I want our own servo motor, pinion already fitted, for the first two axes of the small six-axis robot. We run these robots in our own plants and pay for every repair. A fitter must be able to swap the motor from behind with hand tools, without retuning the drive, and our workshop must be able to renew the cables and the brake. Plan on 5,000 a year, new robots and spares together, at no more than 350 euros each to make.

It has to deliver 871 W: 1.9 N m continuously at 4,380 rpm, and 5.7 N m in bursts. When the power goes, it must hold 3 N m on its own. The controller supplies 195 V between phases, 3 A continuous and 9 A peak, plus 24 V DC, and reads a one-speed resolver at 7 V, 4 kHz. I want 30,000 hours from the bearings at rated load. The air reaches 45 °C, there is coolant spray about and gear oil at the front, so make it IP67 once fitted. Keep it under 6 kg with its cables.

The gearbox is fixed. It has a 66 H7 bore, 35 mm deep, and four M6 threads on a 100 mm circle. Its wheel needs an 11-tooth pinion, module 0.7, 20° pressure angle, 20° left-hand helix, profile shift 0.45, with the teeth 48.5 to 62.5 mm ahead of the mounting face. Behind that face you have 215 mm. Sideways the body may reach 50 mm from the axis on three sides and 80 mm on the fourth, where the cables run. They enter the robot's base through a plate on four M4 screws, 44 x 52 mm apart, and end in our 9-way power plug and a 9-way D-sub.

**Design reasoning**

**What the pinion does to the shaft**

I start at the teeth, because they load everything else. The pitch diameter is 0.7 x 11 / cos 20° = 8.2 mm, so 5.7 N m makes 5.7 / 0.0041 = 1,390 N round the circle. With the pressure angle that is about 1,500 N across the shaft, and the helix adds 1,390 x tan 20° = 510 N along it, in either direction. At rated torque all of this is a third.

The load sits 55.5 mm ahead of the mounting face, so the front bearing goes well forward, into a nose inside the gearbox bore. Its middle is 8 mm ahead of the face and the overhang is 47.5 mm. The simpler place, behind the flange, would put it some 23 mm further back and raise the bending moment by half. The rear bearing is 160.5 mm behind the front one, which gives the front one 500 x 208 / 160.5 = 650 N at rated torque. With thrust I count 700 N. A 6204, rated near 13 kN, lasts (13,000 / 700)³ million turns, or about 24,000 hours at 4,380 rpm. A 6304 at 16 kN gives about 45,000, so I take the 6304, and its 52 mm ring still leaves more than 6 mm of metal round it in the nose. A shim and a circlip hold it on the shaft and in the housing, since the thrust reverses. The rear 6001 floats against a 40 N wave washer and takes up the shaft's growth. Its push adds to a forward thrust: 780 N at the front, and about 33,000 hours if that never reverses.

Teeth cut on the shaft's own end would send a 250 mm shaft through case-hardening and then straightening. A 32 mm hob would also need 11 mm behind the teeth to clear a 16 mm shaft, and I want full diameter from 2.5 mm behind them. So the pinion is its own piece of 16MnCr5, hobbed and hardened, with a ground shank, 11 mm across and 18 mm long, pressed into a 42CrMo4 shaft. The tightest spot is the neck: 1,500 N on a 9.5 mm arm at 7.2 mm diameter is about 390 MPa, where the smooth case bears 600. The loosest press fit, 0.017 mm, gives about 85 MPa of pressure and holds more than 25 N m at a friction of 0.1. The flanks stay as hardened, because grinding them costs money; 0.07 mm of backlash covers the distortion.

**Torque from 195 V and 3 A**

The supply brackets the winding. 1.9 N m at 3 A needs at least 0.63 N m/A. I choose ten poles and twelve tooth coils. Distributed coils would need longer heads, and I have only about 20 mm of length to spare. With 29 turns a tooth I estimate 0.66 N m/A, which generates 0.66 x 459 / √3 = 175 V at 4,380 rpm. With 33 turns it would be 199 V, above the supply.

The rotor is 40.6 mm across the magnets and 72 mm long, so rated torque asks a shear of 1.9 / (2π x 0.0203² x 0.072) = 10 kPa in the gap, modest enough for a closed motor without a fan. Four ring magnets are bonded to a steel core, banded with glass fibre and magnetised afterwards, skewed by 6° against cogging. The stack is 210 stamped sheets of 0.35 mm M270-35A, since the iron sees 365 Hz. PET liners and wedges insulate the slots, and three thermistors guard the phases at 130 °C.

The stack is shrunk into an aluminium frame, at least 0.03 mm tight. Aluminium outgrows steel by 0.00084 mm per kelvin on 76 mm, so that fit is gone at about 55 °C. Heat-curing epoxy therefore holds the stack when hot, and a radial dowel clocks it and backs the bond.

**A brake that comes off over the bearing**

The brake must close without power: six springs press an armature on a friction disc, and 24 V opens it. Behind the rear bearing it would be easy to reach, but the resolver would then hang about 50 mm beyond that bearing instead of 20. I put the brake between stator and bearing and make every bore in it larger than the bearing's 28 mm: 29 in the magnet body, 29.5 in armature and disc. The rear bracket then comes away with the brake, while the bearing and the brake's hub stay on the shaft.

Each spring gives 47 N. Six of them, two faces, 21.9 mm mean radius and a friction of 0.28 make just over 3.4 N m. The air gap is 0.15 mm, set by three spacers ground to the measured disc and armature, so a spare brake comes as a matched set. The disc slides on a sintered splined hub.

The stator's leads have to pass the brake. They lie in a moulded duct 18.6 mm wide that carries their socket too, and run through a 24 mm channel in the brake and windows in the rear castings. Nothing is threaded blind.

**Cast ends and an extruded middle**

At 5,000 a year and 350 euros, milling the housings from solid is out. Front bracket, rear bracket, rear housing, cover and gland plate are die-cast in A380 and machined only where they seat, seal or take screws. A cast frame would lose 2.4 mm a side to 1° of draft over its 140 mm, so the frame is a 6063 extrusion, bored in one chucking. It is 84 mm square with its corners cut back, which leaves 9 mm from each M6 bolt's centre to the wall: a long key reaches all four bolts straight from behind.

The cable box is part of the rear housing. It reaches forward beside the rear bracket and the frame, which makes room for the cables' ends and two of the connectors without adding length. Both cables leave forward through M16 glands. Under the cover, three keyed connectors join them to motor, brake and resolver. O-rings seal the three housing joints, a moulded cord the cover, and a fluororubber lip seal faces the gear oil.

**Building it and opening it again**

The front bearing is clipped into its bracket, the rotor pressed in, and the shaft's shim, circlip and seal follow from the front. The frame with the wound stator is lowered over the rotor in a fixture that resists the magnets' pull. Then come the rear bracket with the brake, the wave washer, the rear housing and the resolver, which is turned to the magnets' zero and clamped. Cables, connectors and cover close the motor; the gland plate and plugs go on the free ends.

Every motor leaves with the same zero, so a swap needs no retuning. The resolver's clamp ring is notched round the housing screws, and a dowel locates the housing. The workshop can take the housing off and keep the zero. To renew the brake it also takes off the rear bracket, whose angle only its screws set, so the zero is checked again after that job.

**Against the brief**

- 1.9 N m at 4,380 rpm: not shown. The estimated winding takes 2.9 of the 3 A, and magnets 40 K warmer use up the rest. The hot torque constant has to be worked out, and the turns set to it, before release. The winding generates 175 V; whether the 20 V left cover the winding's own drop is to be tested, and so is heating in 45 °C air.
- 5.7 N m peak: 8.6 A of the 9 A with cool magnets, if the iron doesn't saturate; hot, it hangs on the same constant. Saturation, and how far up the speed range the torque holds, are to be tested.
- Holding 3 N m: 3.4 calculated; the lining's friction is to be tested.
- Bearings, 30,000 hours: met for fatigue, 33,000 to 45,000 at the front one. The life of their grease has to be worked out for the temperature they reach.
- Gearbox, pinion and base plate interfaces: met, with a 66 h7 pilot, 28.5 mm nose, 100 mm bolt circle, teeth from 48.5 to 62.5 mm and M4 holes 44 x 52 mm apart.
- Resolver and plugs: met, with one speed at 7 V, 4 kHz, a 9-way power plug and a DE-9.
- Room: met. The cover's screw heads end 194.5 of 215 mm behind the face; the sides reach 45 of 50 and 70 of 80 mm.
- Mass: met, at 5.4 of 6 kg with cables.
- IP67: to be tested.
- Swap from behind without retuning: met for the drive. The robot's axis needs its reference position set again, since the pinion can mesh at any tooth.
- Cables and brake renewed in the workshop: met, but the brake job needs the fixture that holds the shaft's tail, and a check of the resolver's zero.
- 350 euros: not costed; suppliers' prices are needed before release. The castings, the extrusion, the sintered hub, the unground flanks and the catalogue bearings serve it.

Two weak spots stay open. The unground teeth may be heard, and would then have to be ground. The closed brake has just under a degree of play, which the gearbox divides down; the buyer must say whether the arm may move that far. The pinion isn't made to be changed.

design.py (build123d, millimetres) builds the pieces and their assembly, and ends with product, the parts list, where each made piece names the folder of its shop programs. Its other words: bodies: what moves as one, the first standing still; joins: how the copies of a body hold; joints: a tree, each at 0 in the pose drawn; after: joints that move first; stops: copies that meet at the end of a range; springs: their two ends; cables: drawn only; order: each copy with the way it comes from, and how far; show: about six seconds of the product at work; stands: false if it is held, hung or bolted down; mounted: what a wall, door or bench holds; beside: lies by the product; part_of: the larger machine; in_place: wound, tied or threaded where it sits; yearly: how many are made in a year; spec: the ratings, loads, sizes and flows of such a product; drives: what moves each axis; tolerances: datums, sizes and fits that matter, by piece. Part 1 of 3:

FILE: design.py
"""Robot joint servo motor with helical pinion: 871 W, 1.9 N m, spring-applied brake, resolver, two-cable harness.

The motor's pieces are built with z along the shaft, pointing to the rear, and x toward the cable box.
A name that ends in _AT is a station: the distance behind the flange's mounting face.
"""
import math
from functools import cache

from build123d import *


# Screws and fits. Every screw and nut is set with thread-locker
M3, M3_CORE, M3_CLEAR = 3, 2.5, 3.4
M4, M4_CORE, M4_CLEAR, M4_COUNTERBORE = 4, 3.3, 4.5, 7.5
DOWEL_D, DOWEL_L, DOWEL_SEAT = 3, 8, 2.98
SLIP, PRESS, BEARING_FIT, GLUE_GAP = 0.04, 0.04, 0.01, 0.1  # on the diameter; the shaft's bearing seats are k5
LEAD_IN = 0.5
RACE_DEEP = 0.5  # of the ball bearings' inner rings
DRAFT_OUT, DRAFT_IN, DRAFT_DEEP, STOCK = 1, 2, 1.5, 0.5  # die castings: degrees, and stock on machined faces
CORD, RING_GROOVE_W, RING_GROOVE_DEEP = 1.5, 2, 1.15  # housing O-rings and the cover's gasket, squeezed 23 %

# Front bracket
FLANGE, FLANGE_T, FLANGE_CORNER_D = 90, 7.5, 116
BOLT_CIRCLE, BOLT_HOLE = 100, 6.6  # four M6 to the gearbox
PILOT_D, PILOT_L, PILOT_EDGE = 66, 6.5, 0.3  # h7, in the gearbox
FACE_RING_BORE, FACE_RING_CORD = 73, 2
FACE_GROOVE_ID, FACE_GROOVE_OD, FACE_GROOVE_DEEP, FACE_GROOVE_DRAFT = 71, 76.5, 1.5, 5  # the outer wall grips the ring while the motor is fitted
NOSE_D, NOSE_L, NOSE_RIM, NOSE_RIBS, RIB_T = 64.6, 25.5, 2.8, 4, 3.5
MOUTH_D, MOUTH_L, DOME_D, DOME_H = 36, 28.5, 44, 4
NOSE_FLOOR_AT, DOME_FOOT_D, HUB_REACH = -18.5, 47, 7  # the floor of the nose's cored pockets, the dome's foot on it, and the rear end of the bearing's bore
SEAL_D, SEAL_OD, SEAL_W, SEAL_AT = 16, 30, 7, -21
SEAL_LIP_D, CLIP_ROOM_D = 28.6, 36  # the shaft's shim and circlip pass the seal's shoulder
FRONT_BEARING, FRONT_BEARING_AT = (20, 52, 15, 30.4), -15.5  # 6304 C3: bore, outside, width, inner ring; right behind the seal
FRONT_SEAT_FIT = 0.024  # N6, with retaining compound, so that the ring neither knocks nor creeps when the bracket is warm
BORE_CLIP_GROOVE, BORE_CLIP_SLOT, BORE_CLIP_T = 55, 2.15, 2  # DIN 472 52 x 2
FRONT_CLIP = (19, 1.3, 1.2, 2.6, 4, 3.6, 2)  # DIN 471 20 x 1.2: groove, slot, thickness, width, lug, gap, hole
SHIM_T, FRONT_SHIM_BORE, SHAFT_SHIM_D = 0.5, 42, 28  # DIN 988, both picked to leave no end play under 510 N of thrust
SPIGOT_L, SPIGOT_BORE, SPIGOT_LAND = 4.5, 68, 1.2  # of both brackets
COUNTERBORE_DEEP = 4.5  # for the front screws

# Frame: a square with stepped corners, which leave room for a key at the flange bolts
BODY, RIB_W, OCTAGON_SIDE, EDGE_R = 84, 50, 31, 1.2
FRAME_L = 140
PORT = (38, 21)  # a screw port in one edge of each rib, tapped at both ends
FRONT_REGISTER_D, STATOR_D = 75, 76
PORT_THREAD = 14
STATOR_DOWEL_AT, STATOR_DOWEL_L = 85, 6  # stands in a notch of the stack: clocks the stator

# Stator: 12 slots for 10 poles, 29 turns of 0.71 wire a tooth, needle-wound to 47 % of copper: 0.66 N m/A, 176 V between phases at 4380 rpm, 35 W at 3 A
SLOTS, STATOR_BORE, SHRINK_FIT, STACK_SCATTER = 12, 42, 0.09, 0.045
LAMINATION_T, LAMINATIONS, STACK_AT = 0.35, 210, 22
TOOTH_W, SHOE_R, YOKE_R, SLOT_MOUTH, SLOT_CORNER = 6, 22.4, 33, 2.4, 0.8
PEGS, PEG_START, PEG_R, PEG_D, PEG_L = 3, 60, 34.6, 2, 2.5
LINER_T = 0.5
NEEDLE_LANE = 2.4  # stays free between the two coils of a slot
WEDGE_CAP, WEDGE_WEB, WEDGE_R = 0.6, 1, (21.4, 29.8)  # the cap laps over the liner's lips: 2 of creepage from coil to iron. The web parts the phases
INSULATOR_D, INSULATOR_BASE, INSULATOR_H, INSULATOR_WALL_D = 71.6, 2, 9, 68.6
CHEEK_T, CHEEK_W, CHEEK_H = 1.2, 8.4, 7.5
CARRIER_D, CARRIER_BORE, CARRIER_T, CARRIER_ROOM, CARRIER_LIP = 74, 54, 1.5, 2, 2
LEAD_R, LEAD_WAYS, LEAD_PITCH = 29.4, 5, 3  # the stator's leads run to the rear side by side: U, thermistors, V, thermistors, W
STAR_ANGLE = -36
TERMINAL_SHANK, TERMINAL_COLLAR, TERMINAL_FORK = (1.6, CARRIER_T), (3, 0.8), (2.4, 4.5)  # diameter, and length from the carrier's top
TERMINAL_SLOT, TERMINAL_PLAY = (0.8, 3), 0.1  # the slot takes three coil wires, or one and a lead's core
TERMINAL_RIM, TERMINAL_HOLLOW = (2.4, 0.4), (1, 1)  # the shank's hollow end, as swaged under the carrier: diameter and height
THERMISTORS, THERMISTOR_START, THERMISTOR_R = 3, 45, 31.5  # in series, each in the slot between two coils of one phase
THERMISTOR_W, THERMISTOR_L, THERMISTOR_HOLE = 2.8, 9.5, 3.8
DUCT_W, DUCT_H, DUCT_WALL, DUCT_END, DUCT_CHEEK = 18.6, 3, 1, 152, 10  # carries the leads and their socket through the brake and both windows
DUCT_LEG, DUCT_BAR, COLLAR_H, COLLAR_WALL = 3, 2, 5, 1.2  # two legs stand in collars on the carrier

# Rotor: the rings are bonded unmagnetised; the finished rotor is magnetised in one shot, clocked by the resolver's keyway
AIR_GAP, BAND_T = 0.5, 0.2  # a glass-fibre band holds the rings together
MAGNETS, MAGNET_L, MAGNET_BORE = 4, 18, 34
POLES = 10
POLE_SKEW = 360 / math.lcm(SLOTS, POLES)  # the magnetising fixture twists the poles by one cogging period over the four rings
CORE_BORE, CORE_COLLAR_D, CORE_COLLAR_L = 20, 39, 1
BOND_T = 0.2  # elastic adhesive with spacer beads, on the lands only: 80 K of warming put 40 MPa on the rings, half of what they bear
BOND_GROOVE_W, BOND_GROOVE_DEEP, BOND_PITCH = 1.5, 0.5, 4.5  # the grooves stay empty, and give the adhesive room to yield

# Shaft and pinion. The stresses are those of rotating bending under the peak tooth load of 1500 N
SHAFT_TIP = -46
SHAFT_FILLET = 1.5  # from the seal's track up to the bearing's seat: 140 MPa here, and 87 at the circlip's groove
SHAFT_COLLAR_D, SHAFT_NECK_D, SHAFT_TAIL_D, SHAFT_END = 27, 19, 11.8, 187
TAIL_THREAD, TAIL_PITCH, TAIL_RELIEF_D = 8, 0.75, 6.8
RELIEF_W, UNDERCUT, SHOULDER_EDGE = 1.6, 0.2, 0.3  # run-outs for the threading tool and the grinding wheel
CENTRE_HOLE, PRESS_CONE = 3, 2  # the cone leads the rotor core on to its seat
MODULE, TEETH, HELIX, SHIFT, PRESSURE_ANGLE, BACKLASH = 0.7, 11, -20, 0.45, 20, 0.07  # left hand; the backlash covers the quench's distortion
PINION_FACE, PINION_NECK, PINION_EDGE = 14, 2.5, 0.4
NECK_D, NECK_FILLET, NECK_ARC = 7, 0.8, 16  # the neck is free of the fit, and swells on the hob's radius: 390 MPa on a smooth case that bears 600
SHANK_D, SHANK_L, PINION_FIT = 11, 18, 0.025  # 180 MPa at the fit's edge. Both ground to IT5, 0.017 to 0.033 tight: holds 29 N m at the least
AIR_ROOM_D, AIR_ROOM_L = 8, 2  # takes the air that the shank pushes ahead of it

# Brake: 6 springs x 47 N x 2 faces x 21.9 mm = 3.4 N m at a friction of 0.28. The coil, hot and at 21.6 V, opens a gap of 0.3
BRAKE_D, BRAKE_BORE, BRAKE_L = 73, 29, 21  # body, armature and disc pass over the rear bearing
BRAKE_GAP = 0.15  # within 0.02: the spacers are ground in sets, to the measured disc and armature
BRAKE_COIL_ID, BRAKE_COIL_OD, BRAKE_COIL_DEEP, POTTING = 38, 52, 17, 0.6
BRAKE_R, BRAKE_SCREWS, BRAKE_SCREW_START = 30, 3, 60
BRAKE_LEAD_R, BRAKE_LEAD_HOLE = 24, 3.5
CHANNEL_R, CHANNEL_W, CHANNEL_CORNER = 27, 24, 3.5  # lets the lead duct pass the brake
END_PLATE_CHANNEL_W = 30  # also clears the duct's cross bar, however long the stack comes out
SPRINGS, SPRING_START, SPRING_D, SPRING_WIRE, SPRING_COILS, SPRING_FREE = 6, 30, 5, 0.9, 8, 17
POCKET_D, POCKET_DEEP = 5.3, 13
ARMATURE_BORE, ARMATURE_T, DISC_T, END_PLATE_T = 29.5, 3.8, 4, 2.8
DISC_D, DISC_DRAFT, END_PLATE_BORE = 52, 0.6, 36
SPACER_D, SPACER_BORE, SPACER_PLAY = 6, 4.1, 0.1
SPLINES, SPLINE_ROOT_D, SPLINE_TIP_D, SPLINE_ANGLE = 20, 29, 32.5, 15
SPLINE_PLAY, SPLINE_ROOM = 0.1, 0.25  # round the circle, and at tip and root: with key and armature, the shut brake has 0.9 degrees of play
HUB_L, HUB_BORE, HUB_LEAD_IN, HUB_LAND = 12, 17, 0.8, 0.2
HUB_TO_ARMATURE, HUB_END_PLAY = 0.6, 0.2
HUB_KEY = (5, 10, 3, 2.3)  # DIN 6885: width, length, depth in the shaft and in the hub
HUB_CLIP = (16.2, 1.1, 1, 2.3, 3.8, 3.3, 1.7)  # DIN 471 17 x 1

# Rear bracket
LUG_T, REAR_BRACKET_L, SEAM = 8, 15.7, 0.3
NOTCH_R = 33.5  # floor of the notches for the rear screws' heads
REAR_BEARING, REAR_BEARING_IN = (12, 28, 8, 17.1), 1  # 6001, which lies behind a lead-in of the bore
REAR_WEB, REAR_SEAT, REAR_HUB_D, REAR_RIB_W, REAR_BOSS_D, REGISTER_D = 4, 11.5, 36, 4, 8, 68
WINDOW_R, WINDOW_SIDE, WINDOW_CORNER = 32.6, [(22, 4.5), (26.5, 9.8)], 1  # passes the lead duct with its socket, and the brake's plug
LEAD_SLEEVE_L, LEAD_SLEEVE_WALL = 24, 0.4  # round the brake's leads
HOUSING_SCREW_R, HOUSING_SCREWS, HOUSING_SCREW_START = 26, 3, 90
RIM_SLOT_R, RIM_SLOT_W, RIM_SLOT_DEEP, RIM_SLOT_SPAN = 38.3, 3, 9.5, (-32, 18)
DOWEL_PLACE = (-24.5, 0)
WAVE_OD, WAVE_ID, WAVE_T, WAVE_H, WAVE_ROOM = 27.6, 23, 0.3, 1.6, 1.4  # lies in the bearing's bore; 3.4 high when free, 40 N in its room

# Rear housing with the cable box, and its cover
HOUSING_END, WALL = 187, 3
BOX_REACH, BOX_H, BOX_AT, BOX_CORNER, BOX_EDGE = 70, 46, 133, 3, 1.8
GLAND_PLACES = [(56, 11.5), (56, -11.5)]  # signal, power
ROOM_D, ROOM_CORNER, WELL_D, BOSS_D, BOX_STEP, BOX_INNER_CORNER = 73, 1.2, 60, 8, 0.8, 2
LAND = 4  # the rim's least width: the gasket's groove runs along its middle, inside the screws
BOSS_POCKET_R, BOSS_POCKET_D, BOSS_POCKET_DEEP, BOSS_CHANNEL, BOSS_CHANNEL_X = 38, 5, 8, (6, 3.6), 43.6  # core out the bosses of the cover's screws
THRUST_BORE = 22.5  # of the ring that reaches into the bearing's bore and presses the wave washer
RESOLVER_D, RESOLVER_L, RESOLVER_ROTOR_D, RESOLVER_BORE, RESOLVER_AT = 37, 16, 20, 9.52, 164  # size 15
RESOLVER_KEY, RESOLVER_BOSS_D = (3, 10, 1.8, 1.4), 43  # DIN 6885
SPANNER_R, SPANNER_HOLE, SPANNER_DEEP = 14, 2, 3  # a pin spanner turns the resolver's stator to zero through the clamp's bore
CLAMP_D, CLAMP_BORE, CLAMP_T, CLAMP_R, CLAMP_SCREWS, CLAMP_START = 53, 33, 3, 22.5, 3, 30
CLAMP_DRAW, CLAMP_NOTCH = 0.3, 8  # the ring stays clear of its bosses and bears on the resolver, 0.3 N m a screw
TAIL_WASHER, EARTH_WASHER = (14.8, 8.1, 2), (7.6, 4.1, 0.9)  # DIN 127 B: outside, bore, thickness
EARTH_PLACE, EARTH_AT, EARTH_WAY = (18.5, -22), 172, 35
COVER_D, COVER_T, COVER_LUG_D, COVER_DRAFT = 82, 3.5, 10.4, 3
COVER_RECESS_D, COVER_RECESS_DEEP = 20, 1  # over the shaft's end
COVER_SCREWS = [(-37, 0), (11, 36), (47, 18), (47, -18), (-11, -36)]
BLIND_THREAD, BLIND_DRILL = 9, 12

# Harness
GLAND_THREAD, GLAND_PITCH, GLAND_CORE, GLAND_THREAD_L = 16, 1.5, 14.5, 6  # M16 x 1.5
GLAND_AF, GLAND_HEX, GLAND_NECK_D, GLAND_NUT_AF, GLAND_NUT_FROM, GLAND_H = 18, 4, 14, 16, 7.5, 20
GLAND_BORE, GLAND_SEAL_D = 8.5, 10.5
GLAND_TAP, GLAND_DRILL = 9, 12  # depths in the cable box
POWER_D, SIGNAL_D, PHASE_D, PAIR_D, SENSOR_WIRE_D, COIL_WIRE_D = 7.5, 6.2, 1.7, 1.2, 0.9, 0.71
PLATE, PLATE_T, PLATE_CORNER = (58, 66), 6, 5
PLATE_HOLES, PLATE_HOLE, PLATE_SINK = (44, 52), 4.5, 9.2  # four countersunk M4 to the robot's base
PLATE_GLANDS = [(-5.5, 12.5), (5.5, -12.5)]  # signal, power
PLUG, PLUG_GUARD, PLUG_PITCH = (17, 14, 23), 9, 5
PLUG_WINDOW, PLUG_WINDOW_AT = (1.6, 1.5, 2.5), 16
DSUB_FLANGE, DSUB_HOLES, DSUB_SHELL, DSUB_PITCH = (30.8, 12.5), 25, (17, 8.4, 6), (2.8, 2.8)  # DE-9
DSUB_TAB, DSUB_TAB_PITCH = (3, 1.4, 2.6), 9
JOINER_L, JOINER_WALL = 24, 0.6  # the three connectors under the cover
MOTOR_JOINER, BRAKE_JOINER, SIGNAL_JOINER = (LEAD_WAYS, 1, LEAD_PITCH), (2, 1, 3), (3, 2, 2.5)  # columns, rows, pitch
JOINER_AT, BRAKE_JOINER_ALONG, SIGNAL_JOINER_ALONG = 151, -9, 10  # two of them lie on the cable box's outer wall
SLEEVE_L, SLEEVE_WALL, TAPE_L, TAPE_T = 20, 0.6, 22, 0.3
SIGNAL_SLEEVE_D, SIGNAL_SLEEVE_L = 7, 23  # over the braid's folded end

# Labels
FILM_T = 0.2
RATING_LABEL, RATING_LABEL_AT = (36, 23), 45
HEAT_LABEL, HEAT_BACKING, VOLTAGE_LABEL = (35, 61), (42, 76), (23, 20)

# Stations and sizes that follow
AXIS_HEIGHT = FLANGE / 2
FRONT_BEARING_END = FRONT_BEARING_AT + FRONT_BEARING[2]
FRONT_SEAT_D = FRONT_BEARING[1] - FRONT_SEAT_FIT
BORE_CLIP_END = FRONT_BEARING_END + SHIM_T + BORE_CLIP_T
BORE_CLIP_SLOT_AT = BORE_CLIP_END - BORE_CLIP_SLOT
FRONT_CLIP_AT = FRONT_BEARING_AT - SHIM_T - FRONT_CLIP[2]
STACK_L = LAMINATIONS * LAMINATION_T
STACK_END = STACK_AT + STACK_L
LINER_L = STACK_L + 2 * INSULATOR_BASE
STATOR_DOWEL_R = BODY / 2 - STATOR_DOWEL_L
CARRIER_AT = STACK_END + INSULATOR_H
CARRIER_TOP = CARRIER_AT + CARRIER_ROOM + CARRIER_T
DUCT_R = LEAD_R - (DUCT_H + DUCT_WALL) / 2
DUCT_L = DUCT_END - CARRIER_TOP
MAGNET_D = STATOR_BORE - 2 * (AIR_GAP + BAND_T)
CORE_D = MAGNET_BORE - 2 * BOND_T
CORE_AT = STACK_AT + (STACK_L - MAGNETS * MAGNET_L) / 2 - CORE_COLLAR_L
CORE_L = CORE_COLLAR_L + MAGNETS * MAGNET_L
REAR_BRACKET_AT = FLANGE_T + FRAME_L
BRAKE_AT = REAR_BRACKET_AT - BRAKE_L
ARMATURE_AT = BRAKE_AT - BRAKE_GAP - ARMATURE_T
DISC_AT = ARMATURE_AT - DISC_T
END_PLATE_AT = DISC_AT - END_PLATE_T
SPACER_L = BRAKE_AT - DISC_AT
SPRING_L = POCKET_DEEP + BRAKE_GAP
HUB_END = ARMATURE_AT - HUB_TO_ARMATURE
HUB_CLIP_AT = HUB_END + HUB_END_PLAY
HUB_AT = HUB_END - HUB_L
REAR_BEARING_AT = REAR_BRACKET_AT + REAR_BEARING_IN
REAR_BEARING_END = REAR_BEARING_AT + REAR_BEARING[2]
HOUSING_AT = REAR_BRACKET_AT + REAR_SEAT
HOUSING_L = HOUSING_END - HOUSING_AT
HOUSING_FLOOR = REAR_BRACKET_L + SEAM - REAR_SEAT
THRUST_L = HOUSING_AT - REAR_BEARING_END - WAVE_ROOM
BOX_FRONT = BOX_AT - HOUSING_AT
BOX_STEP_AT = HOUSING_AT + HOUSING_FLOOR + WALL + 1
RESOLVER_END = RESOLVER_AT + RESOLVER_L
CLAMP_SEAT = RESOLVER_END - CLAMP_DRAW - HOUSING_AT
KEYWAYS = [(HUB_KEY, HUB_BORE, HUB_AT + HUB_L / 2), (RESOLVER_KEY, RESOLVER_BORE, RESOLVER_AT + RESOLVER_L / 2)]  # key, seat, station
PITCH_D = MODULE * TEETH / math.cos(math.radians(HELIX))
PINION_D = PITCH_D + 2 * MODULE * (1 + SHIFT)
TEETH_L = PINION_FACE + NECK_FILLET
SHANK_AT = TEETH_L + math.sqrt(NECK_ARC ** 2 - (NECK_ARC - (SHANK_D + PINION_FIT - NECK_D) / 2) ** 2)
PINION_L = round(SHANK_AT + SHANK_L, 1)
PINION_AT = SHAFT_TIP - PINION_NECK - PINION_FACE
PINION_END = PINION_AT + PINION_L
UP = (Align.CENTER, Align.CENTER, Align.MIN)


def turned(point, angle):
    c, s = math.cos(math.radians(angle)), math.sin(math.radians(angle))
    return (point[0] * c - point[1] * s, point[0] * s + point[1] * c)


def around(point, count, start=0):
    return [turned(point, start + 360 * k / count) for k in range(count)]


def lean(depth, angle):
    return depth * math.tan(math.radians(angle))


PORTS = around(PORT, 4)
BOLT_PLACES = around((BOLT_CIRCLE / 2, 0), 4, 45)
PEG_PLACES = around((PEG_R, 0), PEGS, PEG_START)
BRAKE_PLACES = around((BRAKE_R, 0), BRAKE_SCREWS, BRAKE_SCREW_START)
SPRING_PLACES = around((BRAKE_R, 0), SPRINGS, SPRING_START)
HOUSING_PLACES = around((HOUSING_SCREW_R, 0), HOUSING_SCREWS, HOUSING_SCREW_START)
CLAMP_PLACES = around((CLAMP_R, 0), CLAMP_SCREWS, CLAMP_START)
THERMISTOR_ANGLES = [THERMISTOR_START + 360 * k / THERMISTORS for k in range(THERMISTORS)]
LEAD_LANES = [(k - (LEAD_WAYS - 1) / 2) * LEAD_PITCH for k in range(LEAD_WAYS)]
TERMINAL_PLACES = [*[Location((LEAD_R, lane)) for lane in LEAD_LANES[::2]], Location(turned((LEAD_R, 0), STAR_ANGLE), STAR_ANGLE)]  # U, V, W, star point
LEG_LANES = [side * (DUCT_W + DUCT_LEG) / 2 for side in (1, -1)]


def ring(outside, bore, length, edge=0):
    """A plain ring that stands on z = 0, with its edges broken."""
    with BuildPart() as part:
        with BuildSketch():
            Circle(outside / 2)
            Circle(bore / 2, mode=Mode.SUBTRACT)
        extrude(amount=length)
        if edge:
            chamfer(part.edges().filter_by(GeomType.CIRCLE), edge)
    return part.part


def lathe(points):
    """The solid that a half section of (radius, z) points gives about z."""
    with BuildPart() as part:
        with BuildSketch(Plane.XZ):
            Polygon(*points, align=None)
        revolve(axis=Axis.Z)
    return part.part


def blind_thread(d, core, thread, drill):
    """A tapped hole that goes down from z = 0, with the drill's point."""
    return lathe([(0, 0), (d / 2, 0), (d / 2, -thread), (core / 2, -thread), (core / 2, -drill), (0, -drill - lean(core / 2, 20))])


def drafted(outline, top, bottom, angle):
    """The outline at z = top, drawn down to z = bottom and narrowing by the draft angle."""
    with BuildPart() as prism:
        with BuildSketch(Plane.XY.offset(bottom)):
            add(outline)
        extrude(amount=top - bottom)
        draft(prism.faces().sort_by(Axis.Z)[1:-1], Plane.XY.offset(top), -angle)
    return prism.part


def frame_corners():
    half, rib = BODY / 2, RIB_W / 2
    step = half + OCTAGON_SIDE / 2 - rib
    return [turned(p, a) for a in range(0, 360, 90) for p in [(half, -rib), (half, rib), (step, rib), (rib, step)]]


def octagon_corners(notches):
    """The rear's outline; each angle in notches has a notch for a rear screw's head."""
    half, side = BODY / 2, OCTAGON_SIDE / 2
    notch = [(NOTCH_R, side), (NOTCH_R, half + side - NOTCH_R)]
    return [turned(p, a) for a in range(0, 360, 90) for p in [(half, -side), (half, side), *(notch if a in notches else [])]]


def rounded_outline(corners, radius):
    with BuildSketch() as outline:
        Polygon(*corners, align=None)
        fillet(outline.vertices(), radius)
    return outline.sketch


def sharp_corners(sketch):
    """The vertices at which an outline has a kink."""
    def leaving(vertex):
        return [sign * (edge % end) for edge in sketch.edges() for end, sign in ((0, 1), (1, -1)) if (edge @ end - Vector(vertex)).length < 0.001]

    return [vertex for vertex in sketch.vertices() if sum(leaving(vertex), Vector()).length > 0.01]


def window_outline():
    side = [*WINDOW_SIDE, (BODY, WINDOW_SIDE[-1][1])]
    with BuildSketch() as window:
        Polygon(*[(x, -y) for x, y in side], *reversed(side), align=None)
        Circle(WINDOW_R, mode=Mode.INTERSECT)
        fillet(window.vertices(), WINDOW_CORNER)
    return window.sketch


def keyed_bore(d, key, stock=0):
    """A bore with the keyway for a parallel key."""
    width, _, _, deep = key
    with BuildSketch() as bore:
        Circle((d - stock) / 2)
        Rectangle(d / 2 + deep, width + SLIP, align=(Align.MIN, Align.CENTER))
    return bore.sketch


def spigot_section(d, root, way):
    """Outside of a bracket's spigot with its O-ring groove, from its root to its end."""
    r, groove = d / 2 - SLIP / 2, d / 2 - RING_GROOVE_DEEP
    along = [(r, 0), (r, SPIGOT_LAND), (groove, SPIGOT_LAND), (groove, SPIGOT_LAND + RING_GROOVE_W), (r, SPIGOT_LAND + RING_GROOVE_W),
             (r, SPIGOT_L - LEAD_IN), (r - LEAD_IN, SPIGOT_L)]
    return [(radius, root + way * z) for radius, z in along]


# ---------------------------------------------------------------- housings

@cache
def front_casting():
    """The front bracket as it leaves the die; z = 0 is the mounting face."""
    back, end, seat = FLANGE_T + STOCK, FLANGE_T + SPIGOT_L + STOCK, FRONT_BEARING_AT + STOCK
    nose, foot, bore, spigot = NOSE_D / 2, DOME_FOOT_D / 2, FRONT_BEARING[1] / 2 - STOCK, FRONT_REGISTER_D / 2 + STOCK
    pocket, mouth = nose - NOSE_RIM - lean(NOSE_L + NOSE_FLOOR_AT, DRAFT_IN), SEAL_LIP_D / 2 - STOCK
    with BuildPart() as casting:
        with BuildSketch(Plane.XY.offset(back)):  # flange
            Rectangle(FLANGE, FLANGE)
            Circle(FLANGE_CORNER_D / 2, mode=Mode.INTERSECT)
        extrude(amount=-back - STOCK, taper=DRAFT_OUT)
        Cylinder(PILOT_D / 2, 2 * end, mode=Mode.SUBTRACT)
        with BuildSketch(Plane.XZ) as section:  # nose, bearing hub and spigot
            with BuildLine():
                Polyline((DOME_D / 2, DOME_H - MOUTH_L), (foot, NOSE_FLOOR_AT), (pocket, NOSE_FLOOR_AT), (nose - NOSE_RIM, -NOSE_L), (nose, -NOSE_L),
                         (nose + lean(NOSE_L - PILOT_L, DRAFT_OUT), -PILOT_L), (PILOT_D / 2 + STOCK, -PILOT_L), (PILOT_D / 2 + STOCK + 0.1, -STOCK),
                         (spigot, 0), (spigot + 0.1, back), (spigot, end), (SPIGOT_BORE / 2, end), (SPIGOT_BORE / 2 - 0.3, HUB_REACH),
                         (bore + 0.2, HUB_REACH), (bore - 0.4, seat),
                         (CLIP_ROOM_D / 2, seat), (CLIP_ROOM_D / 2 - 0.2, SEAL_AT + 2), (mouth, SEAL_AT + 2), (mouth - 0.4, -MOUTH_L - STOCK),
                         (MOUTH_D / 2, -MOUTH_L - STOCK), (MOUTH_D / 2 + 0.1, -MOUTH_L))
                RadiusArc((MOUTH_D / 2 + 0.1, -MOUTH_L), (DOME_D / 2, DOME_H - MOUTH_L), -1.1 * DOME_H)
            make_face()
            fillet([v for v in section.vertices() if v.Y == NOSE_FLOOR_AT], 1.2)
            fillet([v for v in section.vertices() if abs(v.Y + NOSE_L) < 0.01], 0.8)
        revolve(axis=Axis.Z)
        inner, outer = DOME_D / 2 - 1.5, nose - 0.7
        with BuildSketch(Plane.XY.offset(NOSE_FLOOR_AT + 1)):  # ribs
            with PolarLocations((inner + outer) / 2, NOSE_RIBS):
                Rectangle(outer - inner, RIB_T)
        extrude(amount=-NOSE_L - NOSE_FLOOR_AT, taper=DRAFT_IN)
        with BuildSketch(Plane.XZ):  # for the loose O-ring
            with Locations(((FACE_GROOVE_ID + FACE_GROOVE_OD) / 4, -STOCK)):
                Trapezoid((FACE_GROOVE_OD - FACE_GROOVE_ID) / 2, FACE_GROOVE_DEEP + STOCK, 90 - FACE_GROOVE_DRAFT, align=(Align.CENTER, Align.MIN))
        revolve(axis=Axis.Z, mode=Mode.SUBTRACT)
    return casting.part


def front_bore():
    """Half section of the seats for the shaft seal, the bearing and its circlip, front to rear."""
    seal, seat, groove = SEAL_OD / 2, FRONT_SEAT_D / 2, BORE_CLIP_GROOVE / 2
    return [(seal + LEAD_IN, -MOUTH_L), (seal, 1 - MOUTH_L), (seal, SEAL_AT), (SEAL_LIP_D / 2, SEAL_AT), (SEAL_LIP_D / 2, FRONT_BEARING_AT),
            (seat, FRONT_BEARING_AT), (seat, BORE_CLIP_SLOT_AT), (groove, BORE_CLIP_SLOT_AT), (groove, BORE_CLIP_END), (seat, BORE_CLIP_END),
            (seat, HUB_REACH - LEAD_IN), (seat + LEAD_IN, HUB_REACH)]


def make_front_bracket():
    pilot, end, far = PILOT_D / 2, FLANGE_T + SPIGOT_L, FLANGE
    with BuildPart() as bracket:
        add(front_casting())
        with BuildSketch(Plane.XZ):
            Polygon((0, -far), (pilot, -far), (pilot, -MOUTH_L), *front_bore(), (0, HUB_REACH), align=None)  # mouth and bores
            Polygon((pilot - PILOT_EDGE, -PILOT_L), (pilot, PILOT_EDGE - PILOT_L), (pilot, 0), (far, 0), (far, -PILOT_L - 1), (pilot + LEAD_IN, -PILOT_L - 1), align=None)  # pilot and mounting face
            Polygon(*spigot_section(FRONT_REGISTER_D, FLANGE_T, 1), (pilot, end), (pilot, far), (far, far), (far, FLANGE_T), align=None)  # spigot
        revolve(axis=Axis.Z, mode=Mode.SUBTRACT)
        with Locations(*BOLT_PLACES):
            Hole(BOLT_HOLE / 2)
        with Locations(*[Location((*p, 0), (180, 0, 0)) for p in PORTS]):
            CounterBoreHole(M4_CLEAR / 2, M4_COUNTERBORE / 2, COUNTERBORE_DEEP)
    return bracket.part


def frame_bore():
    """Half section of the frame's bore, front to rear: register, the stator's shoulder, stator seat."""
    front, rear, shoulder = FRONT_REGISTER_D / 2, STATOR_D / 2, STACK_AT - FLANGE_T
    return [(front + 0.4, 0), (front, 1), (front, shoulder), (rear, shoulder), (rear, FRAME_L - 1), (rear + 0.4, FRAME_L)]


def make_frame():
    with BuildPart() as frame:
        extrude(rounded_outline(frame_corners(), EDGE_R), FRAME_L)
        add(lathe([(0, 0), *frame_bore(), (0, FRAME_L)]), mode=Mode.SUBTRACT)
        with Locations(*PORTS):
            Hole(M4_CORE / 2)
        with Locations(*[(*p, end) for p in PORTS for end in (0, FRAME_L)]):
            Cylinder(M4 / 2, 2 * PORT_THREAD, mode=Mode.SUBTRACT)
        with Locations(Plane.YZ.offset(BODY / 2) * Pos(0, STATOR_DOWEL_AT - FLANGE_T)):
            Hole(DOWEL_SEAT / 2, STATOR_DOWEL_L)
    return frame.part


@cache
def rear_bracket_casting():
    """The rear bracket as it leaves the die; z = 0 is the face that meets the frame."""
    seat, top, rim = REAR_SEAT + STOCK, REAR_BRACKET_L + STOCK, REGISTER_D / 2 - STOCK
    bore, spigot, end = REAR_BEARING[1] / 2 - STOCK, STATOR_D / 2 + STOCK, -SPIGOT_L - STOCK
    with BuildPart() as casting:
        with BuildSketch(Plane.XY.offset(-STOCK)):  # lugs
            add(rounded_outline(frame_corners(), EDGE_R))
        extrude(amount=LUG_T + STOCK, taper=DRAFT_OUT)
        with BuildSketch(Plane.XY.offset(-STOCK)):
            add(rounded_outline(octagon_corners((0, 90, 180, 270)), EDGE_R))
        extrude(amount=top + STOCK, taper=DRAFT_OUT)
        with BuildSketch(Plane.XZ):  # spigot
            Polygon((SPIGOT_BORE / 2 - STOCK - 0.2, -STOCK), (SPIGOT_BORE / 2 - STOCK, end), (spigot, end), (spigot + 0.1, -STOCK), align=None)
        revolve(axis=Axis.Z)
        with BuildSketch(Plane.XZ):  # register and bearing bore
            Polygon((0, -STOCK), (bore - 0.4, -STOCK), (bore, seat), (rim - 0.2, seat), (rim, top), (0, top), align=None)
        revolve(axis=Axis.Z, mode=Mode.SUBTRACT)
        with BuildSketch(Plane.XY.offset(seat)):  # cored between the hub, the rim and six ribs
            Circle(rim - 0.4)
            Circle(REAR_HUB_D / 2, mode=Mode.SUBTRACT)
            for start, count in ((BRAKE_SCREW_START, BRAKE_SCREWS), (HOUSING_SCREW_START, HOUSING_SCREWS)):
                with PolarLocations(HOUSING_SCREW_R, count, start):
                    Rectangle(REAR_HUB_D / 2, REAR_RIB_W, mode=Mode.SUBTRACT)
            with Locations(*BRAKE_PLACES, *HOUSING_PLACES, DOWEL_PLACE):
                Circle(REAR_BOSS_D / 2, mode=Mode.SUBTRACT)
            offset(amount=-1)
            offset(amount=1)
        extrude(amount=REAR_WEB - seat, taper=DRAFT_IN, mode=Mode.SUBTRACT)
        with Locations(*[(*p, -STOCK) for p in BRAKE_PLACES]):  # cored leads for the tap drill
            Cone(M4_CORE / 2 - 0.15, M4_CORE / 2 - 0.4, LUG_T - 1, align=UP, mode=Mode.SUBTRACT)
        with BuildSketch(Plane.XY.offset(top)):  # four slots core out the rim
            with PolarLocations(0, 4):
                SlotArc(Edge.make_circle(RIM_SLOT_R, start_angle=RIM_SLOT_SPAN[0], end_angle=RIM_SLOT_SPAN[1]), RIM_SLOT_W)
        extrude(amount=-RIM_SLOT_DEEP, taper=DRAFT_IN, mode=Mode.SUBTRACT)
        with BuildSketch(Plane.XY.offset(-STOCK)):  # window for the leads
            add(window_outline())
        extrude(amount=REAR_WEB + 2 * STOCK, taper=-DRAFT_DEEP, mode=Mode.SUBTRACT)
    return casting.part


def rear_register():
    """Half section of the rear bracket's register with its O-ring groove, from the floor up."""
    r, low = REGISTER_D / 2, REAR_SEAT + 1
    return [(r, REAR_SEAT), (r, low), (r + RING_GROOVE_DEEP, low), (r + RING_GROOVE_DEEP, low + RING_GROOVE_W), (r, low + RING_GROOVE_W),
            (r, REAR_BRACKET_L - LEAD_IN), (r + LEAD_IN, REAR_BRACKET_L)]


def make_rear_bracket():
    bore, brake, far = REAR_BEARING[1] / 2, SPIGOT_BORE / 2, FLANGE
    with BuildPart() as bracket:
        add(rear_bracket_casting())
        with BuildSketch(Plane.XZ):  # all that is turned away: spigot, brake seat, bearing bore, register
            Polygon((0, -far), (far, -far), (far, 0), *spigot_section(STATOR_D, 0, -1), (brake + LEAD_IN, -SPIGOT_L), (brake, LEAD_IN - SPIGOT_L), (brake, 0),
                    (bore + REAR_BEARING_IN, 0), (bore, REAR_BEARING_IN), (bore, REAR_SEAT - LEAD_IN), (bore + LEAD_IN, REAR_SEAT), *rear_register(), (far, REAR_BRACKET_L), (far, far), (0, far), align=None)
        revolve(axis=Axis.Z, mode=Mode.SUBTRACT)
        with Locations(*PORTS):
            Hole(M4_CLEAR / 2)
        with Locations(*BRAKE_PLACES, *HOUSING_PLACES):
            Hole(M4 / 2)
        with Locations(DOWEL_PLACE):
            Hole(DOWEL_SEAT / 2)
    return bracket.part


def box_outline(inset, start=BODY / 2, corner=None):
    """The cable box from start to its outer wall, drawn in by inset all round."""
    with BuildSketch() as box:
        with Locations(((start + BOX_REACH) / 2, 0)):
            RectangleRounded(BOX_REACH - start - 2 * inset, BOX_H - 2 * inset, corner or BOX_CORNER - inset)
    return box.sketch


HOUSING_NOTCHES = (90, 180, 270)


def room_outline(outset=0):
    """One room for the resolver and the connectors. It keeps the rim's width from the notches, and from the cover's screws."""
    rim = LAND - outset
    with BuildSketch() as room:
        Circle(ROOM_D / 2 + outset)
        add(box_outline(rim, 0, BOX_INNER_CORNER + outset))
        fillet([v for v in room.vertices() if v.X < BODY / 2], rim)
        with Locations(*[Location(turned((NOTCH_R + LAND, OCTAGON_SIDE / 2 + LAND), a), a) for a in HOUSING_NOTCHES]):
            RectangleRounded(2 * (LAND + rim), 2 * (LAND + rim), rim, mode=Mode.SUBTRACT)
        with Locations(*COVER_SCREWS):
            Circle(M4 / 2 + rim, mode=Mode.SUBTRACT)
        fillet(sharp_corners(room), ROOM_CORNER + outset)
    return room.sketch


@cache
def housing_casting():
    """The rear housing as it leaves the die; z = 0 is the face that seats in the rear bracket."""
    top, shelf, box_floor = HOUSING_L + STOCK, HOUSING_FLOOR + WALL, BOX_FRONT + GLAND_THREAD_L
    spigot, thrust, boss = REGISTER_D / 2 + STOCK, WAVE_OD / 2 + STOCK, RESOLVER_BOSS_D / 2
    with BuildPart() as casting:
        with BuildSketch(mode=Mode.PRIVATE) as outline:
            add(rounded_outline(octagon_corners(HOUSING_NOTCHES), EDGE_R))
            add(box_outline(0, 0))
        add(drafted(outline.sketch, top, HOUSING_FLOOR, DRAFT_OUT))
        add(drafted(box_outline(lean(top - HOUSING_FLOOR, DRAFT_OUT)), HOUSING_FLOOR, BOX_FRONT - STOCK, DRAFT_OUT))  # the box reaches forward beside the frame
        fillet(casting.faces().sort_by(Axis.Z)[0].edges(), BOX_EDGE)
        with BuildSketch(Plane.XZ):  # spigot and thrust ring
            Polygon((0, -THRUST_L - STOCK), (thrust, -THRUST_L - STOCK), (thrust + 0.1, -STOCK), (spigot, -STOCK), (spigot + 0.1, HOUSING_FLOOR), (0, HOUSING_FLOOR), align=None)
        revolve(axis=Axis.Z)
        add(drafted(room_outline(), top, shelf, DRAFT_DEEP), mode=Mode.SUBTRACT)
        with BuildSketch(mode=Mode.PRIVATE) as shaft:  # the box's deep part
            add(box_outline(LAND + BOX_STEP, corner=BOX_INNER_CORNER))
            with Locations(*COVER_SCREWS):
                Circle(M4 / 2 + LAND + BOX_STEP, mode=Mode.SUBTRACT)
            fillet(sharp_corners(shaft), ROOM_CORNER)
        add(drafted(shaft.sketch, BOX_STEP_AT - HOUSING_AT, box_floor, DRAFT_DEEP), mode=Mode.SUBTRACT)
        with BuildSketch(Plane.XZ):  # well for the screws' heads
            Polygon((0, HOUSING_FLOOR), (WELL_D / 2, HOUSING_FLOOR), (WELL_D / 2 + 0.2, shelf + 1), (0, shelf + 1), align=None)
        revolve(axis=Axis.Z, mode=Mode.SUBTRACT)
        with BuildSketch(Plane.XY.offset(CLAMP_SEAT + STOCK)):  # resolver seat with three screw bosses
            Circle(boss - 0.4)
            with Locations(*CLAMP_PLACES):
                Circle(M3)
        extrude(amount=HOUSING_FLOOR - CLAMP_SEAT - STOCK, taper=-DRAFT_DEEP)
        with Locations(*[Vector(p).normalized() * BOSS_POCKET_R + (0, 0, HOUSING_FLOOR) for p in COVER_SCREWS if p[0] < BODY / 2]):
            Cone(BOSS_POCKET_D / 2, BOSS_POCKET_D / 2 - 0.4, BOSS_POCKET_DEEP, align=UP, mode=Mode.SUBTRACT)
        with BuildSketch(mode=Mode.PRIVATE) as outline:
            RectangleRounded(*BOSS_CHANNEL, 1)
        channel, pin = drafted(outline.sketch, HOUSING_FLOOR, BOX_FRONT - STOCK, -DRAFT_OUT), BOSS_CHANNEL[1] / 2 - 0.1
        with Locations(*[(BOSS_CHANNEL_X, y) for x, y in COVER_SCREWS if x > BODY / 2]):  # the box's two bosses are cored from the side that faces the frame
            add(channel, mode=Mode.SUBTRACT)
            with Locations((BOSS_CHANNEL[0] / 2 - BOSS_CHANNEL[1] / 2, 0, HOUSING_FLOOR)):
                Cone(pin, pin - 0.3, BOSS_POCKET_DEEP, align=UP, mode=Mode.SUBTRACT)
        with Locations((*EARTH_PLACE, HOUSING_FLOOR)):  # earth boss
            Cone(BOSS_D / 2 + 0.4, BOSS_D / 2, EARTH_AT + STOCK - HOUSING_AT - HOUSING_FLOOR, align=UP)
        with Locations(*[(*p, top) for p in COVER_SCREWS], (*EARTH_PLACE, EARTH_AT + STOCK - HOUSING_AT)):  # cored leads for the tap drill
            Cone(M4_CORE / 2 - 0.4, M4_CORE / 2 - 0.1, BLIND_THREAD - 1, align=(Align.CENTER, Align.CENTER, Align.MAX), mode=Mode.SUBTRACT)
        with BuildSketch(Plane.XZ):
            seat, hole = RESOLVER_AT + STOCK - HOUSING_AT, THRUST_BORE / 2
            Polygon((0, -THRUST_L - STOCK), (hole, -THRUST_L - STOCK), (hole + 0.3, seat), (RESOLVER_D / 2 - STOCK - 0.4, seat), (RESOLVER_D / 2 - STOCK, top), (0, top), align=None)
        revolve(axis=Axis.Z, mode=Mode.SUBTRACT)
        with BuildSketch(Plane.XY.offset(-STOCK)):  # window for the leads
            add(window_outline())
        extrude(amount=shelf + 2 * STOCK, taper=-DRAFT_DEEP, mode=Mode.SUBTRACT)
    return casting.part


def make_rear_housing():
    spigot, seat, thrust = (REGISTER_D - SLIP) / 2, RESOLVER_D / 2, WAVE_OD / 2
    shoulder = RESOLVER_AT - HOUSING_AT
    with BuildPart() as housing:
        add(housing_casting())
        split(bisect_by=Plane.XY.offset(HOUSING_L), keep=Keep.BOTTOM)
        split(bisect_by=Plane.XY.offset(BOX_FRONT), keep=Keep.TOP)
        with BuildSketch(Plane.XZ):  # spigot, thrust ring and the resolver's seat
            Polygon((0, -THRUST_L - 1), (spigot + 1, -THRUST_L - 1), (spigot + 1, HOUSING_FLOOR), (spigot, HOUSING_FLOOR), (spigot, LEAD_IN), (spigot - LEAD_IN, 0),
                    (thrust, 0), (thrust, -THRUST_L), (0, -THRUST_L), align=None)
            Polygon((0, shoulder), (seat, shoulder), (seat, CLAMP_SEAT - LEAD_IN), (seat + LEAD_IN, CLAMP_SEAT), (CLAMP_D / 2, CLAMP_SEAT),
                    (CLAMP_D / 2, HOUSING_L), (0, HOUSING_L), align=None)
        revolve(axis=Axis.Z, mode=Mode.SUBTRACT)
        path = Pos(0, 0, HOUSING_L) * gasket_path()
        with BuildSketch(Plane(path @ 0, x_dir=(0, 0, 1), z_dir=path % 0)):  # groove for the cover's gasket
            Rectangle(2 * RING_GROOVE_DEEP, RING_GROOVE_W)
        sweep(path=path, mode=Mode.SUBTRACT)
        with Locations((*EARTH_PLACE, EARTH_AT - HOUSING_AT)):
            Cylinder(BOSS_D / 2 + 0.25, 2 * STOCK, align=UP, mode=Mode.SUBTRACT)
            add(blind_thread(M4, M4_CORE, BLIND_THREAD - 1, BLIND_DRILL - 1), mode=Mode.SUBTRACT)
        with Locations(*[(*p, HOUSING_L) for p in COVER_SCREWS]):
            add(blind_thread(M4, M4_CORE, BLIND_THREAD, BLIND_DRILL), mode=Mode.SUBTRACT)
        with Locations(*[(*p, CLAMP_SEAT) for p in CLAMP_PLACES]):
            add(blind_thread(M3, M3_CORE, BLIND_THREAD - 1, BLIND_DRILL - 1), mode=Mode.SUBTRACT)
        with Locations(*HOUSING_PLACES):
            Hole(M4_CLEAR / 2, HOUSING_FLOOR)
        with Locations(DOWEL_PLACE):
            Hole((DOWEL_D + GLUE_GAP) / 2, HOUSING_FLOOR)
        with Locations(*[Location((*p, BOX_FRONT), (180, 0, 0)) for p in GLAND_PLACES]):
            add(blind_thread(GLAND_THREAD, GLAND_CORE, GLAND_TAP, GLAND_DRILL), mode=Mode.SUBTRACT)
    return housing.part


def cover_outline():
    with BuildSketch() as outline:
        Circle(COVER_D / 2)
        add(box_outline(0, 0))
        with Locations(*[p for p in COVER_SCREWS if p[0] < BODY / 2]):
            Circle(COVER_LUG_D / 2)
        fillet([v for v in outline.vertices() if v.X < BODY / 2], 3)
    return outline.sketch


def cover_casting():
    """The cover as it leaves the die; z = 0 is the face that is milled flat and lies on the housing."""
    with BuildPart() as casting:
        with BuildSketch(Plane.XY.offset(-STOCK)):
            add(cover_outline())
        extrude(amount=COVER_T + STOCK, taper=COVER_DRAFT)
        fillet(casting.faces().sort_by(Axis.Z)[-1].edges(), EDGE_R)
        with BuildSketch(Plane.XY.offset(-STOCK)):
            Circle(COVER_RECESS_D / 2)
        extrude(amount=COVER_RECESS_DEEP + STOCK, taper=30, mode=Mode.SUBTRACT)
        with Locations(*[(*p, -STOCK) for p in COVER_SCREWS]):
            Cone(M4_CLEAR / 2, M4_CLEAR / 2 + 0.15, COVER_T + STOCK, align=UP, mode=Mode.SUBTRACT)
    return casting.part


def make_rear_cover():
    with BuildPart() as cover:
        add(cover_casting())
        split(bisect_by=Plane.XY, keep=Keep.TOP)
    return cover.part


def gasket_path():
    return room_outline(LAND / 2).face().outer_wire()


def make_cover_gasket():
    """An endless cord, moulded to the shape of its groove."""
    path = gasket_path()
    with BuildPart() as gasket:
        with BuildSketch(Plane(path @ 0, x_dir=(0, 0, 1), z_dir=path % 0)):
            Circle(CORD / 2)
        sweep(path=path)
    return gasket.part


# ---------------------------------------------------------------- stator

def slot_corners(inset=0):
    """The five corners of a slot that lies along x: shoe, yoke, apex, yoke, shoe."""
    half = 180 / SLOTS
    side = [turned((r, TOOTH_W / 2 + inset), -half) for r in (SHOE_R + inset, YOKE_R - inset)]
    return [*side, ((YOKE_R - inset) / math.cos(math.radians(half)), 0), *[(x, -y) for x, y in reversed(side)]]


def slot_outline(inset=0, mouth=SLOT_MOUTH):
    with BuildSketch() as slot:
        Polygon(((SHOE_R + inset) / math.cos(math.pi / SLOTS), 0), *slot_corners(inset), align=None)
        fillet([v for v in slot.vertices() if abs(v.Y) > 1 or v.X > YOKE_R], SLOT_CORNER - inset)
        with Locations((SHOE_R - 0.5, 0)):
            Rectangle(4, mouth)
    return slot.sketch


def slotted_disc(outside, bore):
    with BuildSketch() as disc:
        Circle(outside / 2)
        Circle(bore / 2, mode=Mode.SUBTRACT)
        with PolarLocations(0, SLOTS, 180 / SLOTS):
            add(slot_outline(), mode=Mode.SUBTRACT)
    return disc.sketch


def dowel_notch():
    """Runs along the back of one tooth, as deep as the insulator's rim, so that the dowel passes both."""
    with BuildSketch() as notch:
        with Locations((INSULATOR_D / 2, 0)):
            RectangleRounded(DOWEL_D, DOWEL_D + GLUE_GAP, 0.3, align=(Align.MIN, Align.CENTER))
    return notch.sketch


def make_lamination():
    with BuildPart() as lamination:
        with BuildSketch():
            add(slotted_disc(STATOR_D + SHRINK_FIT, STATOR_BORE))
            with Locations(*PEG_PLACES):
                Circle((PEG_D + GLUE_GAP) / 2, mode=Mode.SUBTRACT)
            add(dowel_notch(), mode=Mode.SUBTRACT)
        extrude(amount=LAMINATION_T)
    return lamination.part


def make_slot_liner():
    """Covers the slot's iron right up to the mouth."""
    with BuildPart() as liner:
        with BuildSketch():
            add(slot_outline())
            add(slot_outline(LINER_T), mode=Mode.SUBTRACT)
        extrude(amount=LINER_L)
    return liner.part


def make_slot_wedge():
    """Pushed in along the slot after winding: the tongue fills the mouth, the cap lies under both coils, and the web stands between them."""
    tongue, web = WEDGE_R
    with BuildPart() as wedge:
        with BuildSketch():
            add(slot_outline(LINER_T + SLIP, SLOT_MOUTH - GLUE_GAP))
            with PolarLocations(SHOE_R + LINER_T + WEDGE_CAP, 2, -180 / SLOTS, 720 / SLOTS):
                Rectangle(YOKE_R, YOKE_R, align=(Align.MIN, Align.CENTER), mode=Mode.SUBTRACT)
            with Locations((tongue, 0)):
                Rectangle(YOKE_R, YOKE_R, align=(Align.MIN, Align.CENTER), mode=Mode.INTERSECT)
                Rectangle(web - tongue, WEDGE_WEB, align=(Align.MIN, Align.CENTER))
        extrude(amount=LINER_L)
    return wedge.part


def make_end_insulator():
    rim, wall, slope = INSULATOR_D / 2, INSULATOR_WALL_D / 2, lean(INSULATOR_H - INSULATOR_BASE, DRAFT_OUT)
    with BuildPart() as insulator:
        extrude(slotted_disc(INSULATOR_D, 2 * (SHOE_R - CHEEK_T) - 0.2), INSULATOR_BASE)
        with BuildSketch(Plane.XZ):  # the wall round the coil ends
            Polygon((wall, INSULATOR_BASE), (rim, INSULATOR_BASE), (rim - slope, INSULATOR_H), (wall + slope, INSULATOR_H), align=None)
        revolve(axis=Axis.Z)
        with BuildSketch(Plane.XY.offset(INSULATOR_BASE)):  # cheeks that keep the turns off the rotor
            with PolarLocations(SHOE_R - CHEEK_T / 2, SLOTS):
                Rectangle(CHEEK_T, CHEEK_W)
        extrude(amount=CHEEK_H - INSULATOR_BASE, taper=DRAFT_OUT)
        with PolarLocations(0, SLOTS):
            add(winding_saddle())
        with BuildSketch():
            with Locations(*PEG_PLACES):
                Circle(PEG_D / 2)
        extrude(amount=-PEG_L, taper=DRAFT_OUT)
    return insulator.part

def winding_saddle():
    """The half-round rib on a tooth's end, over which the wire turns."""
    start, radius = SHOE_R - CHEEK_T / 2, TOOTH_W / 2 - 0.1
    with BuildPart() as saddle:
        with BuildSketch(Plane.YZ.offset(start)):
            with Locations((0, INSULATOR_BASE)):
                Circle(radius)
                Rectangle(TOOTH_W, TOOTH_W, align=(Align.CENTER, Align.MIN), mode=Mode.INTERSECT)
        extrude(amount=(INSULATOR_WALL_D + INSULATOR_D) / 4 - start)
    return saddle.part


COIL_STRAIGHT = LINER_L - 2 * LINER_T


def coil_half_width(r):
    return lean(r, 180 / SLOTS) - NEEDLE_LANE / 2 / math.cos(math.pi / SLOTS)


def make_coil():
    """The turns on the tooth that lies along x; z = 0 is the middle of the stack."""
    with BuildPart() as coil:
        for r in (SHOE_R + LINER_T + WEDGE_CAP + SLIP, YOKE_R - LINER_T - 0.1):
            with BuildSketch(Plane.YZ.offset(r)):
                SlotCenterToCenter(COIL_STRAIGHT, 2 * coil_half_width(r), rotation=90)
        loft(ruled=True)
        with BuildSketch(Plane.YZ):
            SlotCenterToCenter(COIL_STRAIGHT, TOOTH_W + 2 * LINER_T, rotation=90)
        extrude(amount=STATOR_D, mode=Mode.SUBTRACT)
    return coil.part


def make_terminal_carrier():
    """A ring over the rear coil ends; z = 0 lies on the insulator's wall. The coils' wires rise through its bore to the forks on top."""
    rim, wall, lip, top = CARRIER_D / 2, INSULATOR_WALL_D / 2, INSULATOR_D / 2, CARRIER_ROOM + CARRIER_T
    with BuildPart() as carrier:
        with BuildSketch(Plane.XZ):
            Polygon((CARRIER_BORE / 2, CARRIER_ROOM), (wall + 0.3, CARRIER_ROOM), (wall + 0.4, 0), (lip, 0), (lip + 0.1, -CARRIER_LIP), (rim, -CARRIER_LIP),
                    (rim - 0.2, top), (CARRIER_BORE / 2, top), align=None)
        revolve(axis=Axis.Z)
        legs = [(DUCT_R + DUCT_H / 2, lane) for lane in LEG_LANES]
        with BuildSketch(Plane.XY.offset(top)):  # collars for the lead duct's legs
            with Locations(*legs):
                Rectangle(DUCT_H + 2 * COLLAR_WALL, DUCT_LEG + 2 * COLLAR_WALL)
        extrude(amount=COLLAR_H, taper=DRAFT_OUT)
        with BuildSketch(Plane.XY.offset(top)):
            with Locations(*legs):
                Rectangle(DUCT_H + SLIP, DUCT_LEG + SLIP)
        extrude(amount=COLLAR_H, taper=-DRAFT_OUT, mode=Mode.SUBTRACT)
        with Locations(*TERMINAL_PLACES):
            Hole((TERMINAL_SHANK[0] + TERMINAL_PLAY) / 2)
        with PolarLocations(THERMISTOR_R, THERMISTORS, THERMISTOR_START):
            Hole(THERMISTOR_HOLE / 2)
    return carrier.part


def make_terminal_pin():
    """A forked terminal; its collar seats at z = 0, and its swaged rim grips the carrier from below."""
    (shank_d, shank_l), (fork_d, fork_h), (slot_w, slot_deep) = TERMINAL_SHANK, TERMINAL_FORK, TERMINAL_SLOT
    (rim_d, rim_h), (hollow_d, hollow_deep) = TERMINAL_RIM, TERMINAL_HOLLOW
    with BuildPart() as pin:
        with Locations((0, 0, -shank_l - rim_h)):
            Cylinder(rim_d / 2, rim_h, align=UP)
            fillet(pin.edges().sort_by(Axis.Z)[0], 0.3)
            Cylinder(shank_d / 2, shank_l + rim_h, align=UP)
            Cylinder(hollow_d / 2, hollow_deep, align=UP, mode=Mode.SUBTRACT)
        Cylinder(TERMINAL_COLLAR[0] / 2, TERMINAL_COLLAR[1], align=UP)
        Cylinder(fork_d / 2, fork_h, align=UP)
        with Locations((0, 0, fork_h - slot_deep)):
            Box(2 * fork_d, slot_w, slot_deep, align=UP, mode=Mode.SUBTRACT)
    return pin.part


def make_thermistor():
    """A flat bead that lies against both coils of its slot."""
    with BuildPart() as bead:
        with BuildSketch():
            RectangleRounded(THERMISTOR_W, NEEDLE_LANE - SLIP, 0.7)
        extrude(amount=THERMISTOR_L)
        fillet(bead.faces().sort_by(Axis.Z)[0].edges(), 0.6)
    return bead.part


def make_lead_duct():
    """Lies on its back, which faces the brake's disc; x runs from the legs' feet to the cheeks that hold the socket."""
    from_foot = (Align.MIN, Align.CENTER)
    with BuildPart() as duct:
        with BuildSketch():
            with Locations(*[(0, lane) for lane in LEG_LANES]):
                Rectangle(COLLAR_H + LEAD_IN, DUCT_LEG, align=from_foot)
            with Locations((COLLAR_H + LEAD_IN, 0)):
                Rectangle(DUCT_BAR, DUCT_W + 2 * DUCT_LEG, align=from_foot)
                Rectangle(DUCT_L + DUCT_CHEEK - COLLAR_H - LEAD_IN, DUCT_W, align=from_foot)
            with Locations((DUCT_L, 0)):
                Rectangle(DUCT_CHEEK, joiner_size(MOTOR_JOINER)[0] + GLUE_GAP, align=from_foot, mode=Mode.SUBTRACT)
        extrude(amount=DUCT_H)
        with BuildSketch(Plane.XY.offset(DUCT_WALL)):  # a way for each lead, which is bedded in silicone
            with Locations(*[(0, lane) for lane in LEAD_LANES]):
                Rectangle(DUCT_L, LEAD_PITCH - DUCT_WALL, align=from_foot)
        extrude(amount=DUCT_H, mode=Mode.SUBTRACT)
    return duct.part


# ---------------------------------------------------------------- rotor

def shaft_steps():
    """The shaft from tip to tail: diameter, and the station at which that diameter ends."""
    return [(SEAL_D, SEAL_AT + SHAFT_FILLET), (FRONT_BEARING[0] + BEARING_FIT, FRONT_BEARING_END), (SHAFT_COLLAR_D, CORE_AT), (CORE_BORE + PRESS, STACK_END),
            (SHAFT_NECK_D, HUB_AT), (HUB_BORE - SLIP / 2, REAR_BEARING_AT), (REAR_BEARING[0] + BEARING_FIT, REAR_BEARING_END + LEAD_IN), (SHAFT_TAIL_D, RESOLVER_AT),
            (RESOLVER_BORE - SLIP / 2, RESOLVER_END - LEAD_IN), (TAIL_THREAD, SHAFT_END)]


def shaft_grooves():
    """Diameter, station and width of the circlips' grooves, the undercuts at ground shoulders and the thread's relief."""
    return [(FRONT_CLIP[0], FRONT_CLIP_AT, FRONT_CLIP[1]), (FRONT_BEARING[0] - 2 * UNDERCUT, FRONT_BEARING_END - RELIEF_W, RELIEF_W),
            (CORE_BORE - 2 * UNDERCUT, CORE_AT, RELIEF_W), (HUB_CLIP[0], HUB_CLIP_AT, HUB_CLIP[1]), (REAR_BEARING[0] - 2 * UNDERCUT, REAR_BEARING_AT, RELIEF_W),
            (TAIL_RELIEF_D, RESOLVER_END - LEAD_IN, RELIEF_W)]


def shaft_section():
    """Half section from tip to tail, with the seal's lead-in and a chamfer on every step."""
    (land, step), (seat, shoulder), *rest = shaft_steps()
    points = [(land / 2 - 0.8, SHAFT_TIP), (land / 2, SHAFT_TIP + 1.5), (land / 2, step), (seat / 2 - SHOULDER_EDGE, step), (seat / 2, step + LEAD_IN), (seat / 2, shoulder),
              (SHAFT_COLLAR_D / 2 - LEAD_IN, shoulder)]
    start = shoulder + LEAD_IN
    for (d, end), (below, _) in zip(rest, [*rest[1:], (0, 0)]):
        edge = LEAD_IN if end in (CORE_AT, SHAFT_END) else SHOULDER_EDGE
        step_down = [(d / 2, end - (PRESS_CONE if end == STACK_END else edge))] if end == STACK_END or d - below < 2 * edge else [(d / 2, end - edge), (d / 2 - edge, end)]
        points += [(d / 2, start), *step_down]
        start = end
    return points


def make_shaft():
    seat = SHANK_D / 2
    with BuildPart() as shaft:
        with BuildSketch(Plane.XZ) as section:
            Polygon((0, SHAFT_TIP), *shaft_section(), (0, SHAFT_END), align=None)
            fillet(section.vertices().sort_by_distance((SEAL_D / 2, SEAL_AT + SHAFT_FILLET, 0))[0], SHAFT_FILLET)
        revolve(axis=Axis.Z)
        for d, at, width in shaft_grooves():
            with Locations((0, 0, at)):
                add(ring(SHAFT_COLLAR_D, d, width), mode=Mode.SUBTRACT)
        with BuildSketch(Plane.XZ):  # ground seat of the pinion's shank with its stop and air room, and the centre hole
            Polygon((0, SHAFT_TIP), (seat + SHOULDER_EDGE, SHAFT_TIP), (seat, SHAFT_TIP + SHOULDER_EDGE), (seat, PINION_END - LEAD_IN), (seat - 0.1, PINION_END - LEAD_IN),
                    (seat - 0.1, PINION_END), (AIR_ROOM_D / 2, PINION_END), (AIR_ROOM_D / 2, PINION_END + AIR_ROOM_L), (0, PINION_END + AIR_ROOM_L + lean(AIR_ROOM_D / 2, 20)), align=None)
            Polygon((0, SHAFT_END), (CENTRE_HOLE / 2, SHAFT_END), (0, SHAFT_END - lean(CENTRE_HOLE / 2, 60)), align=None)
        revolve(axis=Axis.Z, mode=Mode.SUBTRACT)
        for (width, length, deep, _), d, station in KEYWAYS:
            with BuildSketch(Plane.YZ.offset(d / 2 - deep)):
                with Locations((0, station)):
                    SlotOverall(length, width, rotation=90)
            extrude(amount=width, mode=Mode.SUBTRACT)
    return shaft.part
